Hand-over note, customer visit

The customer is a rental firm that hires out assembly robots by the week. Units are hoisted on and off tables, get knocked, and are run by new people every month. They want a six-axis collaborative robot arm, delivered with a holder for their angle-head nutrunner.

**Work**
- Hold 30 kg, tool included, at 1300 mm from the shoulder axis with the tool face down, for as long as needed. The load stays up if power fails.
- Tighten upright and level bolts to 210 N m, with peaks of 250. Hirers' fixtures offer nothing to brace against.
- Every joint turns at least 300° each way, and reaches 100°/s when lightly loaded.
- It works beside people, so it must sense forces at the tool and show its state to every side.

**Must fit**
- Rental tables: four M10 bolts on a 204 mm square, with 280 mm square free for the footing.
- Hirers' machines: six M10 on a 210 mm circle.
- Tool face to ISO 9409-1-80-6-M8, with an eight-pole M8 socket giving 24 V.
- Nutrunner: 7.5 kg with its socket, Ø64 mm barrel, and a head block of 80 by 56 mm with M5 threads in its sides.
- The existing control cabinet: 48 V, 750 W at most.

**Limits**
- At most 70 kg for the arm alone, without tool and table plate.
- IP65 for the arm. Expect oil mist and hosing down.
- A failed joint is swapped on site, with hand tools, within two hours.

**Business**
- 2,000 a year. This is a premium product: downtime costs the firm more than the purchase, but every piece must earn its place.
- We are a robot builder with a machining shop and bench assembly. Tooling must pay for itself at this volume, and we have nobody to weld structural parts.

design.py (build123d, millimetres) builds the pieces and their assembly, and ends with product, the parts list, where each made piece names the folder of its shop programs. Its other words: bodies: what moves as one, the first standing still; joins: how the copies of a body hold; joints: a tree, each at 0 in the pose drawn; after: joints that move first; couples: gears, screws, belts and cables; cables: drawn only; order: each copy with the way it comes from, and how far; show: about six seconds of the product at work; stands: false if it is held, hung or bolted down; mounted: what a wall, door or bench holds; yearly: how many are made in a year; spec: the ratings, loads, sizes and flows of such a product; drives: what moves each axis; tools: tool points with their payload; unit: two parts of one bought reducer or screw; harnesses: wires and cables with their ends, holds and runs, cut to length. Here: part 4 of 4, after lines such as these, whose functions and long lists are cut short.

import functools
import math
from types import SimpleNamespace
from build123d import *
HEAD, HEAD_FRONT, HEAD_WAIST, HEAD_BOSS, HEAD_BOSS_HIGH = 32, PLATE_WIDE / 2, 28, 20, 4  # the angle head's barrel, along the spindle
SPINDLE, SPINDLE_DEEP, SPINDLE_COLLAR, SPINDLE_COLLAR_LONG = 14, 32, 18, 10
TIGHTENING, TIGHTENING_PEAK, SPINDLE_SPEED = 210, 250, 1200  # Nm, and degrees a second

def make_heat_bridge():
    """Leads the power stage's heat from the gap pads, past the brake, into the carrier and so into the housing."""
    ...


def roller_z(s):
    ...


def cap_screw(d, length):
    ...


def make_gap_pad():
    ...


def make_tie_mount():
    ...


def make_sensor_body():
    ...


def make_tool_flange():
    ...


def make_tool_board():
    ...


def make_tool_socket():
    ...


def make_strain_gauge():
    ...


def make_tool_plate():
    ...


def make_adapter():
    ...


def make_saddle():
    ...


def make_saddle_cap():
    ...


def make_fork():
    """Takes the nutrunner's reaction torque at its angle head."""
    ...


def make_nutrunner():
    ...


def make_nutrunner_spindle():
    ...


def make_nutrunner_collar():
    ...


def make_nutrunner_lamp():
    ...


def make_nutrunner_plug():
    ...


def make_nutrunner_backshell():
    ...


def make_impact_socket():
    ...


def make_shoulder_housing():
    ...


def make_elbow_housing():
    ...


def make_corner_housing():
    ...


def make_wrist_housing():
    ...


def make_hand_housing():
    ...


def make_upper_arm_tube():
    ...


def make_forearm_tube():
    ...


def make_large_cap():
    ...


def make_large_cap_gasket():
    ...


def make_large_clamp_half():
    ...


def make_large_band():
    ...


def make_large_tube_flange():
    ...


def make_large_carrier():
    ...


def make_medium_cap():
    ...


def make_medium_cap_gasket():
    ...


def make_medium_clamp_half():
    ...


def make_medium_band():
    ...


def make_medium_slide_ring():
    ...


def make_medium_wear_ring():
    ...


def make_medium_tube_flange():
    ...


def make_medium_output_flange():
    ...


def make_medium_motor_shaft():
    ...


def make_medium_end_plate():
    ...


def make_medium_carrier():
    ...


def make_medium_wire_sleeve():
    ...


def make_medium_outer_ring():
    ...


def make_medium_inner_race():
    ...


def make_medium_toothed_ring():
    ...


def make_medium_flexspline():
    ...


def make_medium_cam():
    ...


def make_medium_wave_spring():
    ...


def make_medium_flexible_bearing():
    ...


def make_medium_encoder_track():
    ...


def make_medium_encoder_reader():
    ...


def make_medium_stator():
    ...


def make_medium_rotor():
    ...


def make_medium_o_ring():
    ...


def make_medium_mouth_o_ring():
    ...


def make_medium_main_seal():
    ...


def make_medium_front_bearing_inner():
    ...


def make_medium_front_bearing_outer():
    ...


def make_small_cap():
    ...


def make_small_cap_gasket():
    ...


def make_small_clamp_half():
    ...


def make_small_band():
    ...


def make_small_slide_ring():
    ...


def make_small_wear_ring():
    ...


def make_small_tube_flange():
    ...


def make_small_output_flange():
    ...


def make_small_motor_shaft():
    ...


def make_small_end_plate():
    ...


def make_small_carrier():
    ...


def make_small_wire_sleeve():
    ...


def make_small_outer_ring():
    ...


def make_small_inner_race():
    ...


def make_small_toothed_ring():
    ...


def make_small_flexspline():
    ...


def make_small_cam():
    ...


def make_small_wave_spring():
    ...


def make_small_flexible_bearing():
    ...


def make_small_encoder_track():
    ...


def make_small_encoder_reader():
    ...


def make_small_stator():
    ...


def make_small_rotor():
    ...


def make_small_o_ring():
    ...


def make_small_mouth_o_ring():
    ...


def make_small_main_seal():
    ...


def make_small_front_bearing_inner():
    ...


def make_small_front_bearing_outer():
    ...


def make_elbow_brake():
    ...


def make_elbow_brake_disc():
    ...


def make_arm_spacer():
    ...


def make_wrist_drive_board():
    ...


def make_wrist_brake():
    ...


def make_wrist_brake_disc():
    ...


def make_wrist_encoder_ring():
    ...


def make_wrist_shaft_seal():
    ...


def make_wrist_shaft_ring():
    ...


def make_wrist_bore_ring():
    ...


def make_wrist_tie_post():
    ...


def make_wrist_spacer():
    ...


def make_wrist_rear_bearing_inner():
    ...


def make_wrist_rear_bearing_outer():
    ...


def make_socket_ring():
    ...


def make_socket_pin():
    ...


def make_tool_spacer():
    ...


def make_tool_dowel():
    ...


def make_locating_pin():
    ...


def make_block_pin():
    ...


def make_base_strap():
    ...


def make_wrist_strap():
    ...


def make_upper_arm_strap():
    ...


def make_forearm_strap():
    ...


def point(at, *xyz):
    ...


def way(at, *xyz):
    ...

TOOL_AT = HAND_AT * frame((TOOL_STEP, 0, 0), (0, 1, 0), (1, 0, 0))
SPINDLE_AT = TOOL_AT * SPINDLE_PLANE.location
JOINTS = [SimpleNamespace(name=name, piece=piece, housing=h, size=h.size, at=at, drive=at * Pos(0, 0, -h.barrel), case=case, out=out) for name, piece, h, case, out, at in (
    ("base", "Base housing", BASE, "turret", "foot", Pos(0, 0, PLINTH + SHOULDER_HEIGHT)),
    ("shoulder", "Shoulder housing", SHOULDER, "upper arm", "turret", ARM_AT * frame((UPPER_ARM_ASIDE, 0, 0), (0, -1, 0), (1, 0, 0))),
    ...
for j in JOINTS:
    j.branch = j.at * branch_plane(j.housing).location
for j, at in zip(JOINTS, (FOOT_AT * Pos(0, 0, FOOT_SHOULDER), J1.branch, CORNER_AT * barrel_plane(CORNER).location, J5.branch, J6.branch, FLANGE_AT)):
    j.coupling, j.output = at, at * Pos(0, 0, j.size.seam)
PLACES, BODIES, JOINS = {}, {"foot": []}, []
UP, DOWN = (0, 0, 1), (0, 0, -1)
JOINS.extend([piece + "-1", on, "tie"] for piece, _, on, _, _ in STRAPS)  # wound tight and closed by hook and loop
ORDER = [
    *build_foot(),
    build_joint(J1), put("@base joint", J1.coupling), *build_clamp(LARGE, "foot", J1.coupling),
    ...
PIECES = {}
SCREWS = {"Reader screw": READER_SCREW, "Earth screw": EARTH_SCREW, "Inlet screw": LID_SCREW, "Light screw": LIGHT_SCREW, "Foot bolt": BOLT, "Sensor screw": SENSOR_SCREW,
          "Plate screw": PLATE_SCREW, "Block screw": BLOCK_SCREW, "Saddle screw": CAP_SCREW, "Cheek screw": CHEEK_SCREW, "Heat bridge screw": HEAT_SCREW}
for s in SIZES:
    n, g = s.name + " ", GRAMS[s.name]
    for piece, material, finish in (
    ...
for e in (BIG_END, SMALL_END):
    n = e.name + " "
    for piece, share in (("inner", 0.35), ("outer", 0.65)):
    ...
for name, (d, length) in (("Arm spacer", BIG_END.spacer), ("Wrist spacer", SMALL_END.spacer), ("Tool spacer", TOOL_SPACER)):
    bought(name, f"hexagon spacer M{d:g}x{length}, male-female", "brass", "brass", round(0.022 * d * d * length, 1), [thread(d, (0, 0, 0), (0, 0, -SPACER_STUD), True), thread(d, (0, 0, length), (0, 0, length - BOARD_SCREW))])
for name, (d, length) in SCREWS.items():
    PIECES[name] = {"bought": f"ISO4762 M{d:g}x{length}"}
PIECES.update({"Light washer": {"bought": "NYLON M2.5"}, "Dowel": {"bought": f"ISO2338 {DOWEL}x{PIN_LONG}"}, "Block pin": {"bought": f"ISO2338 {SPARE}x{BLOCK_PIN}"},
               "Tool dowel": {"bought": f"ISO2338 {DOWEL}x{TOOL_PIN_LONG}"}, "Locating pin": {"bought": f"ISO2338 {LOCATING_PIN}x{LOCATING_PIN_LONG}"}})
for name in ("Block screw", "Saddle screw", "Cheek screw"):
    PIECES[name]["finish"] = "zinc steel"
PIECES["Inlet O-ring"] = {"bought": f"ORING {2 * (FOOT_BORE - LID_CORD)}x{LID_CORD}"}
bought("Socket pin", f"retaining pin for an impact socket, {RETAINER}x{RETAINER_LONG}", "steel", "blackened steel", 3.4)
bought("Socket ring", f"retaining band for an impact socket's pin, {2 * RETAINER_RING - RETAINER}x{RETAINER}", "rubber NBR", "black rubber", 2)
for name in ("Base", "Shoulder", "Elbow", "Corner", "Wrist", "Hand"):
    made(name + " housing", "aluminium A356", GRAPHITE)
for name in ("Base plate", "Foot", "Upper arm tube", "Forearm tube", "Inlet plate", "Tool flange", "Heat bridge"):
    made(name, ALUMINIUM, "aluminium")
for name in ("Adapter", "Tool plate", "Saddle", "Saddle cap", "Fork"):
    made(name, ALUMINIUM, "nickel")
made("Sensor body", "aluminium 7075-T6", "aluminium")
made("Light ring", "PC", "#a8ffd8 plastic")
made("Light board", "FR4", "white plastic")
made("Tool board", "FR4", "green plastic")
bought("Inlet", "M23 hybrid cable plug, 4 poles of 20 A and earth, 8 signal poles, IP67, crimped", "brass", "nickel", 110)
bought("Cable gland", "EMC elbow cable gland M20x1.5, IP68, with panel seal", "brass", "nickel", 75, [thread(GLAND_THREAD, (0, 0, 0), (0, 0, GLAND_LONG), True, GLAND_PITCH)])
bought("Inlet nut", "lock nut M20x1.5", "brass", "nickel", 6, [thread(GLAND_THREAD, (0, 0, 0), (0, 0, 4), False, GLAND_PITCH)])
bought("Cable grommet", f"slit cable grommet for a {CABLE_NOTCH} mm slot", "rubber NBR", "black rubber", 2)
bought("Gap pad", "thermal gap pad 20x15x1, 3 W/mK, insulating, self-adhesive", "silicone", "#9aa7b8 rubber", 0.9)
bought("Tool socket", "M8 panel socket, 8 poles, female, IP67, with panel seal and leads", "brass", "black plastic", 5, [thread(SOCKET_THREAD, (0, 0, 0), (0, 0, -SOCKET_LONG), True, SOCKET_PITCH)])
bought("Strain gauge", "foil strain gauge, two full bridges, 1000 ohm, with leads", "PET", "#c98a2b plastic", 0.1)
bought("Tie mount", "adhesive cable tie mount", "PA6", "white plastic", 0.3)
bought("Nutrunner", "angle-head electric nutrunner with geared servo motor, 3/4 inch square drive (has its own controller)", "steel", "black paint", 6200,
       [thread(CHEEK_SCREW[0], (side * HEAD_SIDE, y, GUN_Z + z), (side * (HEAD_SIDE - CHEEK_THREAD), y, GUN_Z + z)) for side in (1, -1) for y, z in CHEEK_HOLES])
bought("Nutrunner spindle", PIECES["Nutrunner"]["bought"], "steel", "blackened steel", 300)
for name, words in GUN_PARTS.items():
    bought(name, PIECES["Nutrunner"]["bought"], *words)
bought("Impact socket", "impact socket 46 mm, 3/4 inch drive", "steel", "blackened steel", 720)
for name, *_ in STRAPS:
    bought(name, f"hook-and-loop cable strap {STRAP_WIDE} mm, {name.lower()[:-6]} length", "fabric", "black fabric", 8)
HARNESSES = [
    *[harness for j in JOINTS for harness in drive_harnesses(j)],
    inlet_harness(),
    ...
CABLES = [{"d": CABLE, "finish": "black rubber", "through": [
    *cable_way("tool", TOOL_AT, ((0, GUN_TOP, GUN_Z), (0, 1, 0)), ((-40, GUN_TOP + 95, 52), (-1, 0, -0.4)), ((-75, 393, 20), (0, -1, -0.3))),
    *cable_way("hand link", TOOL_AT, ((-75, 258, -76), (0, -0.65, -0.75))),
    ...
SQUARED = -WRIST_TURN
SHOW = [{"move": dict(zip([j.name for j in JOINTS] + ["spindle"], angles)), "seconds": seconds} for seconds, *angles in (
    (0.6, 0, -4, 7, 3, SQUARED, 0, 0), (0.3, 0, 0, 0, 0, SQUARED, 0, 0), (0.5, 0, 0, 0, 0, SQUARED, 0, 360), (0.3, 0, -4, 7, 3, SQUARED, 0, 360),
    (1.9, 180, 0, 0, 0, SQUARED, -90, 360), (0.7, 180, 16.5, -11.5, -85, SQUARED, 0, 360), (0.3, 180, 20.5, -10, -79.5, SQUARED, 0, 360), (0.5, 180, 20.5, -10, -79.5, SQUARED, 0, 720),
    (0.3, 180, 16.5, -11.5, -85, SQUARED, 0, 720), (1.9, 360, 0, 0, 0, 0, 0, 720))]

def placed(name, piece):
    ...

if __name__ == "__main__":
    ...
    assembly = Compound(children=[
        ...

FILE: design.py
        *placed("Large unit screw", cap_screw(*SCREWS["Large unit screw"])),  # Large unit screw
        *placed("Large carrier", make_large_carrier()),  # Large carrier
        *placed("Large carrier screw", cap_screw(*SCREWS["Large carrier screw"])),  # Large carrier screw
        *placed("Arm brake screw", cap_screw(*SCREWS["Arm brake screw"])),  # Arm brake screw
        *placed("Arm spacer", make_arm_spacer()),  # Arm spacer
        *placed("Heat bridge", make_heat_bridge()),  # Heat bridge
        *placed("Heat bridge screw", cap_screw(*SCREWS["Heat bridge screw"])),  # Heat bridge screw
        *placed("Gap pad", make_gap_pad()),  # Gap pad
        *placed("Locating pin", make_locating_pin()),  # Locating pin
        *placed("Arm board screw", cap_screw(*SCREWS["Arm board screw"])),  # Arm board screw
        *placed("Reader screw", cap_screw(*SCREWS["Reader screw"])),  # Reader screw
        *placed("Large gear screw", cap_screw(*SCREWS["Large gear screw"])),  # Large gear screw
        *placed("Large clamp half", make_large_clamp_half()),  # Large clamp half
        *placed("Large clamp screw", cap_screw(*SCREWS["Large clamp screw"])),  # Large clamp screw
        *placed("Large band", make_large_band()),  # Large band
        *placed("Shoulder housing", make_shoulder_housing()),  # Shoulder housing
        *placed("Upper arm tube", make_upper_arm_tube()),  # Upper arm tube
        *placed("Large tube flange", make_large_tube_flange()),  # Large tube flange
        *placed("Large tube screw", cap_screw(*SCREWS["Large tube screw"])),  # Large tube screw
        *placed("Tie mount", make_tie_mount()),  # Tie mount
        *placed("Medium tube flange", make_medium_tube_flange()),  # Medium tube flange
        *placed("Medium tube screw", cap_screw(*SCREWS["Medium tube screw"])),  # Medium tube screw
        *placed("Elbow housing", make_elbow_housing()),  # Elbow housing
        *placed("Medium slide ring", make_medium_slide_ring()),  # Medium slide ring
        *placed("Medium wear ring", make_medium_wear_ring()),  # Medium wear ring
        *placed("Medium mouth O-ring", make_medium_mouth_o_ring()),  # Medium mouth O-ring
        *placed("Medium outer ring", make_medium_outer_ring()),  # Medium outer ring
        *placed("Medium main seal", make_medium_main_seal()),  # Medium main seal
        *placed("Medium end plate", make_medium_end_plate()),  # Medium end plate
        *placed("Medium flexspline", make_medium_flexspline()),  # Medium flexspline
        *placed("Medium stator", make_medium_stator()),  # Medium stator
        *placed("Elbow brake", make_elbow_brake()),  # Elbow brake
        *placed("Elbow brake disc", make_elbow_brake_disc()),  # Elbow brake disc
        *placed("Medium encoder reader", make_medium_encoder_reader()),  # Medium encoder reader
        *placed("Medium motor shaft", make_medium_motor_shaft()),  # Medium motor shaft
        *placed("Medium cam", make_medium_cam()),  # Medium cam
        *placed("Medium wave spring", make_medium_wave_spring()),  # Medium wave spring
        *placed("Medium flexible bearing", make_medium_flexible_bearing()),  # Medium flexible bearing
        *placed("Medium rotor", make_medium_rotor()),  # Medium rotor
        *placed("Medium output flange", make_medium_output_flange()),  # Medium output flange
        *placed("Medium wire sleeve", make_medium_wire_sleeve()),  # Medium wire sleeve
        *placed("Medium toothed ring", make_medium_toothed_ring()),  # Medium toothed ring
        *placed("Medium front bearing inner", make_medium_front_bearing_inner()),  # Medium front bearing inner
        *placed("Medium front bearing outer", make_medium_front_bearing_outer()),  # Medium front bearing outer
        *placed("Medium inner race", make_medium_inner_race()),  # Medium inner race
        *placed("Medium encoder track", make_medium_encoder_track()),  # Medium encoder track
        *placed("Medium output screw", cap_screw(*SCREWS["Medium output screw"])),  # Medium output screw
        *placed("Medium O-ring", make_medium_o_ring()),  # Medium O-ring
        *placed("Medium unit screw", cap_screw(*SCREWS["Medium unit screw"])),  # Medium unit screw
        *placed("Medium carrier", make_medium_carrier()),  # Medium carrier
        *placed("Medium carrier screw", cap_screw(*SCREWS["Medium carrier screw"])),  # Medium carrier screw
        *placed("Medium gear screw", cap_screw(*SCREWS["Medium gear screw"])),  # Medium gear screw
        *placed("Medium clamp half", make_medium_clamp_half()),  # Medium clamp half
        *placed("Medium clamp screw", cap_screw(*SCREWS["Medium clamp screw"])),  # Medium clamp screw
        *placed("Medium band", make_medium_band()),  # Medium band
        *placed("Corner housing", make_corner_housing()),  # Corner housing
        *placed("Forearm tube", make_forearm_tube()),  # Forearm tube
        *placed("Small tube flange", make_small_tube_flange()),  # Small tube flange
        *placed("Small tube screw", cap_screw(*SCREWS["Small tube screw"])),  # Small tube screw
        *placed("Wrist housing", make_wrist_housing()),  # Wrist housing
        *placed("Small slide ring", make_small_slide_ring()),  # Small slide ring
        *placed("Small wear ring", make_small_wear_ring()),  # Small wear ring
        *placed("Small mouth O-ring", make_small_mouth_o_ring()),  # Small mouth O-ring
        *placed("Small outer ring", make_small_outer_ring()),  # Small outer ring
        *placed("Small main seal", make_small_main_seal()),  # Small main seal
        *placed("Small end plate", make_small_end_plate()),  # Small end plate
        *placed("Wrist shaft seal", make_wrist_shaft_seal()),  # Wrist shaft seal
        *placed("Small flexspline", make_small_flexspline()),  # Small flexspline
        *placed("Small stator", make_small_stator()),  # Small stator
        *placed("Small encoder reader", make_small_encoder_reader()),  # Small encoder reader
        *placed("Wrist brake", make_wrist_brake()),  # Wrist brake
        *placed("Wrist drive board", make_wrist_drive_board()),  # Wrist drive board
        *placed("Small motor shaft", make_small_motor_shaft()),  # Small motor shaft
        *placed("Small cam", make_small_cam()),  # Small cam
        *placed("Small wave spring", make_small_wave_spring()),  # Small wave spring
        *placed("Small flexible bearing", make_small_flexible_bearing()),  # Small flexible bearing
        *placed("Small rotor", make_small_rotor()),  # Small rotor
        *placed("Wrist brake disc", make_wrist_brake_disc()),  # Wrist brake disc
        *placed("Wrist encoder ring", make_wrist_encoder_ring()),  # Wrist encoder ring
        *placed("Small output flange", make_small_output_flange()),  # Small output flange
        *placed("Small wire sleeve", make_small_wire_sleeve()),  # Small wire sleeve
        *placed("Small toothed ring", make_small_toothed_ring()),  # Small toothed ring
        *placed("Small front bearing inner", make_small_front_bearing_inner()),  # Small front bearing inner
        *placed("Small front bearing outer", make_small_front_bearing_outer()),  # Small front bearing outer
        *placed("Wrist rear bearing inner", make_wrist_rear_bearing_inner()),  # Wrist rear bearing inner
        *placed("Wrist rear bearing outer", make_wrist_rear_bearing_outer()),  # Wrist rear bearing outer
        *placed("Small inner race", make_small_inner_race()),  # Small inner race
        *placed("Small encoder track", make_small_encoder_track()),  # Small encoder track
        *placed("Small output screw", cap_screw(*SCREWS["Small output screw"])),  # Small output screw
        *placed("Small O-ring", make_small_o_ring()),  # Small O-ring
        *placed("Wrist shaft ring", make_wrist_shaft_ring()),  # Wrist shaft ring
        *placed("Wrist bore ring", make_wrist_bore_ring()),  # Wrist bore ring
        *placed("Wrist tie post", make_wrist_tie_post()),  # Wrist tie post
        *placed("Small unit screw", cap_screw(*SCREWS["Small unit screw"])),  # Small unit screw
        *placed("Small carrier", make_small_carrier()),  # Small carrier
        *placed("Small carrier screw", cap_screw(*SCREWS["Small carrier screw"])),  # Small carrier screw
        *placed("Wrist brake screw", cap_screw(*SCREWS["Wrist brake screw"])),  # Wrist brake screw
        *placed("Wrist spacer", make_wrist_spacer()),  # Wrist spacer
        *placed("Wrist board screw", cap_screw(*SCREWS["Wrist board screw"])),  # Wrist board screw
        *placed("Small gear screw", cap_screw(*SCREWS["Small gear screw"])),  # Small gear screw
        *placed("Small clamp half", make_small_clamp_half()),  # Small clamp half
        *placed("Small clamp screw", cap_screw(*SCREWS["Small clamp screw"])),  # Small clamp screw
        *placed("Small band", make_small_band()),  # Small band
        *placed("Hand housing", make_hand_housing()),  # Hand housing
        *placed("Sensor body", make_sensor_body()),  # Sensor body
        *placed("Strain gauge", make_strain_gauge()),  # Strain gauge
        *placed("Tool spacer", make_tool_spacer()),  # Tool spacer
        *placed("Tool board", make_tool_board()),  # Tool board
        *placed("Tool flange", make_tool_flange()),  # Tool flange
        *placed("Tool socket", make_tool_socket()),  # Tool socket
        *placed("Sensor screw", cap_screw(*SCREWS["Sensor screw"])),  # Sensor screw
        *placed("Large cap gasket", make_large_cap_gasket()),  # Large cap gasket
        *placed("Large cap", make_large_cap()),  # Large cap
        *placed("Medium cap gasket", make_medium_cap_gasket()),  # Medium cap gasket
        *placed("Medium cap", make_medium_cap()),  # Medium cap
        *placed("Small cap gasket", make_small_cap_gasket()),  # Small cap gasket
        *placed("Small cap", make_small_cap()),  # Small cap
        *placed("Tool plate", make_tool_plate()),  # Tool plate
        *placed("Saddle", make_saddle()),  # Saddle
        *placed("Fork", make_fork()),  # Fork
        *placed("Nutrunner", make_nutrunner()),  # Nutrunner
        *placed("Nutrunner spindle", make_nutrunner_spindle()),  # Nutrunner spindle
        *placed("Block pin", make_block_pin()),  # Block pin
        *placed("Adapter", make_adapter()),  # Adapter
        *placed("Tool dowel", make_tool_dowel()),  # Tool dowel
        *placed("Block screw", cap_screw(*SCREWS["Block screw"])),  # Block screw
        *placed("Plate screw", cap_screw(*SCREWS["Plate screw"])),  # Plate screw
        *placed("Nutrunner collar", make_nutrunner_collar()),  # Nutrunner collar
        *placed("Nutrunner lamp", make_nutrunner_lamp()),  # Nutrunner lamp
        *placed("Nutrunner plug", make_nutrunner_plug()),  # Nutrunner plug
        *placed("Nutrunner backshell", make_nutrunner_backshell()),  # Nutrunner backshell
        *placed("Saddle cap", make_saddle_cap()),  # Saddle cap
        *placed("Saddle screw", cap_screw(*SCREWS["Saddle screw"])),  # Saddle screw
        *placed("Cheek screw", cap_screw(*SCREWS["Cheek screw"])),  # Cheek screw
        *placed("Impact socket", make_impact_socket()),  # Impact socket
        *placed("Socket pin", make_socket_pin()),  # Socket pin
        *placed("Socket ring", make_socket_ring()),  # Socket ring
        *placed("Wrist strap", make_wrist_strap()),  # Wrist strap
        *placed("Forearm strap", make_forearm_strap()),  # Forearm strap
        *placed("Upper arm strap", make_upper_arm_strap()),  # Upper arm strap
        *placed("Base strap", make_base_strap()),  # Base strap
    ])

SIGN = {"base": -1, "shoulder": -1}  # these two housings turn round their own outputs
# The nutrunner is longer than the wrist: a wrist joint makes its whole turns once the tool is turned clear of the arm.
CLEAR = {"wrist 1": {"after": {"wrist 2": SQUARED}}, "wrist 2": {"after": {"wrist 3": -90}}, "wrist 3": {"after": {"wrist 2": SQUARED}}}
product = {
    "name": "Six-axis collaborative robot arm, 30 kg, 1300 mm",
    "yearly": 2000,
    "pieces": PIECES,
    "bodies": BODIES,
    "joins": JOINS,
    # No joint has a stop. The controller keeps the elbow short of where the wrist meets the upper arm
    "joints": [joint for j in JOINTS for joint in (
        {"name": j.name, "type": "hinge", "on": j.out if j.name in SIGN else j.case, "moves": j.case if j.name in SIGN else j.out, "at": point(j.drive, 0, 0, roller_z(j.size)), "axis": way(j.drive, *UP), "range": [-360, 360], **CLEAR.get(j.name, {})},
        {"name": j.name + " rotor", "type": "hinge", "on": j.case, "moves": j.name + " rotor", "at": point(j.drive, 0, 0, j.size.rear_z), "axis": way(j.drive, *UP)})]
    # The wrist is squared before a tightening, whose reaction then passes through the wrists' crossed roller bearings and through none of their gears.
    # The controller releases the nutrunner only where each wrist's share of that reaction, with the weight, stays within its rated torque.
    + [{"name": "spindle", "type": "hinge", "on": "tool", "moves": "spindle", "at": point(SPINDLE_AT, 0, 0, HEAD_FRONT - SPINDLE_DEEP / 2), "axis": way(SPINDLE_AT, *UP), "after": {"wrist 2": SQUARED}}],
    # The flexspline is held and the toothed ring is the output, which adds one to a gear set's ratio.
    "couples": [{"follows": j.name + " rotor", "drive": j.name, "ratio": (j.size.ratio + 1) * SIGN.get(j.name, 1), "between": [j.wave, j.flexspline if j.name in SIGN else j.toothed_ring], "unit": True} for j in JOINTS],
    "drives": [{"joint": j.name, "by": [j.stator, j.rotor], "rated": j.size.rated, "peak": j.size.peak, "speed": j.size.speed, "brake": True} for j in JOINTS]
    + [{"joint": "spindle", "by": ["Nutrunner-1", "Nutrunner spindle-1"], "rated": TIGHTENING, "peak": TIGHTENING_PEAK, "speed": SPINDLE_SPEED}],
    # The 30 kg include the tool, so 19 kg are left beside the nutrunner and its holder
    # Duty: 30 kg may be held without end at full reach, with their centre up to 190 mm, measured level, from wrist 1's axis (159 mm with the tool face down).
    # At 290 mm wrist 1 gives its 94 Nm for three tenths of a cycle; the controller refuses more.
    # It closes the brakes for any dwell above rated torque, and either processor of a drive does so when the winding's thermistor reaches 120 C.
    "tools": [{"on": "Tool flange-1", "at": point(TOOL_AT, 0, 0, 0), "payload_kg": 30}],
    "harnesses": HARNESSES,
    # Rails: 48 V, 16 A at most, from the control box through the base cable, then from board to board on the bus harnesses, with the RS-485 pair; 24 V, 0.5 A to the light board. Both are fused in the control box.
    # The bus is 2 x AWG16 to the base joint and 2 x AWG18 as far as wrist 1. Each wrist board fuses its way in for 8 A and its way out for 6.3 A, the tool board its way in for 2 A.
    # The control box's braking resistor stays on the arm's side of its contactors. The boards' surge diodes together clamp at about 70 V, and every part on the bus bears 75 V or more.
    # Motors draw 23, 17 and 5.5 A at rated torque, and for seconds 29, 26 and 9 A at the joint's peak. The controller shares the 750 W: no joint has full torque at full speed.
    # Above 75 degrees a second, the base's and the shoulder's drives weaken their motors' field.
    # Each drive board makes 12 V, 0.1 A for its gate drivers and 3.3 V, 0.1 A for its logic and encoders; the light board makes 5 V, 0.5 A; the tool board 24 V, 2 A, 3.3 V, and 3 V for the gauges.
    # In each joint: motor on the board's three-phase bridge (J3, motor leads), brake between two switches (J4, brake leads), output encoder on J5 (reader lead), thermistor on J6, motor encoder a chip under the board.
    # A second processor on each drive board reads both encoders, the thermistor and, in step with the bridge, the shunts' amplifiers, and can cut the gate drivers and the brake by itself.
    # Strain gauges: tool board J3 to J5. Tool socket: tool board J2. The stop buttons are on the pendant and the control box, whose contactors take the 48 V away; the brakes then close.
    # The nutrunner's motor and sensors are fed and read by its own controller, through the cable that is strapped to the arm.
    "cables": CABLES,
    "order": ORDER,
    "show": SHOW,
    "stands": False,
    "mounted": ["Base plate-1"],
    # 63.5 kg of arm, 3.3 kg of base plate, and 10.9 kg, an estimate, for the nutrunner with its holder.
    # IP65 holds for the arm, not for the nutrunner and its holder
    "spec": {"grams": 77700, "volts": 48, "watts": 750, "ip": 65, "mates": [["Foot-1", "PCD 210"], ["Tool flange-1", "PCD 80"]],
             "loads": [{"on": "Tool flange-1", "newtons": 300, "way": list(DOWN), "at": point(TOOL_AT, 0, 0, 0)}]},
}
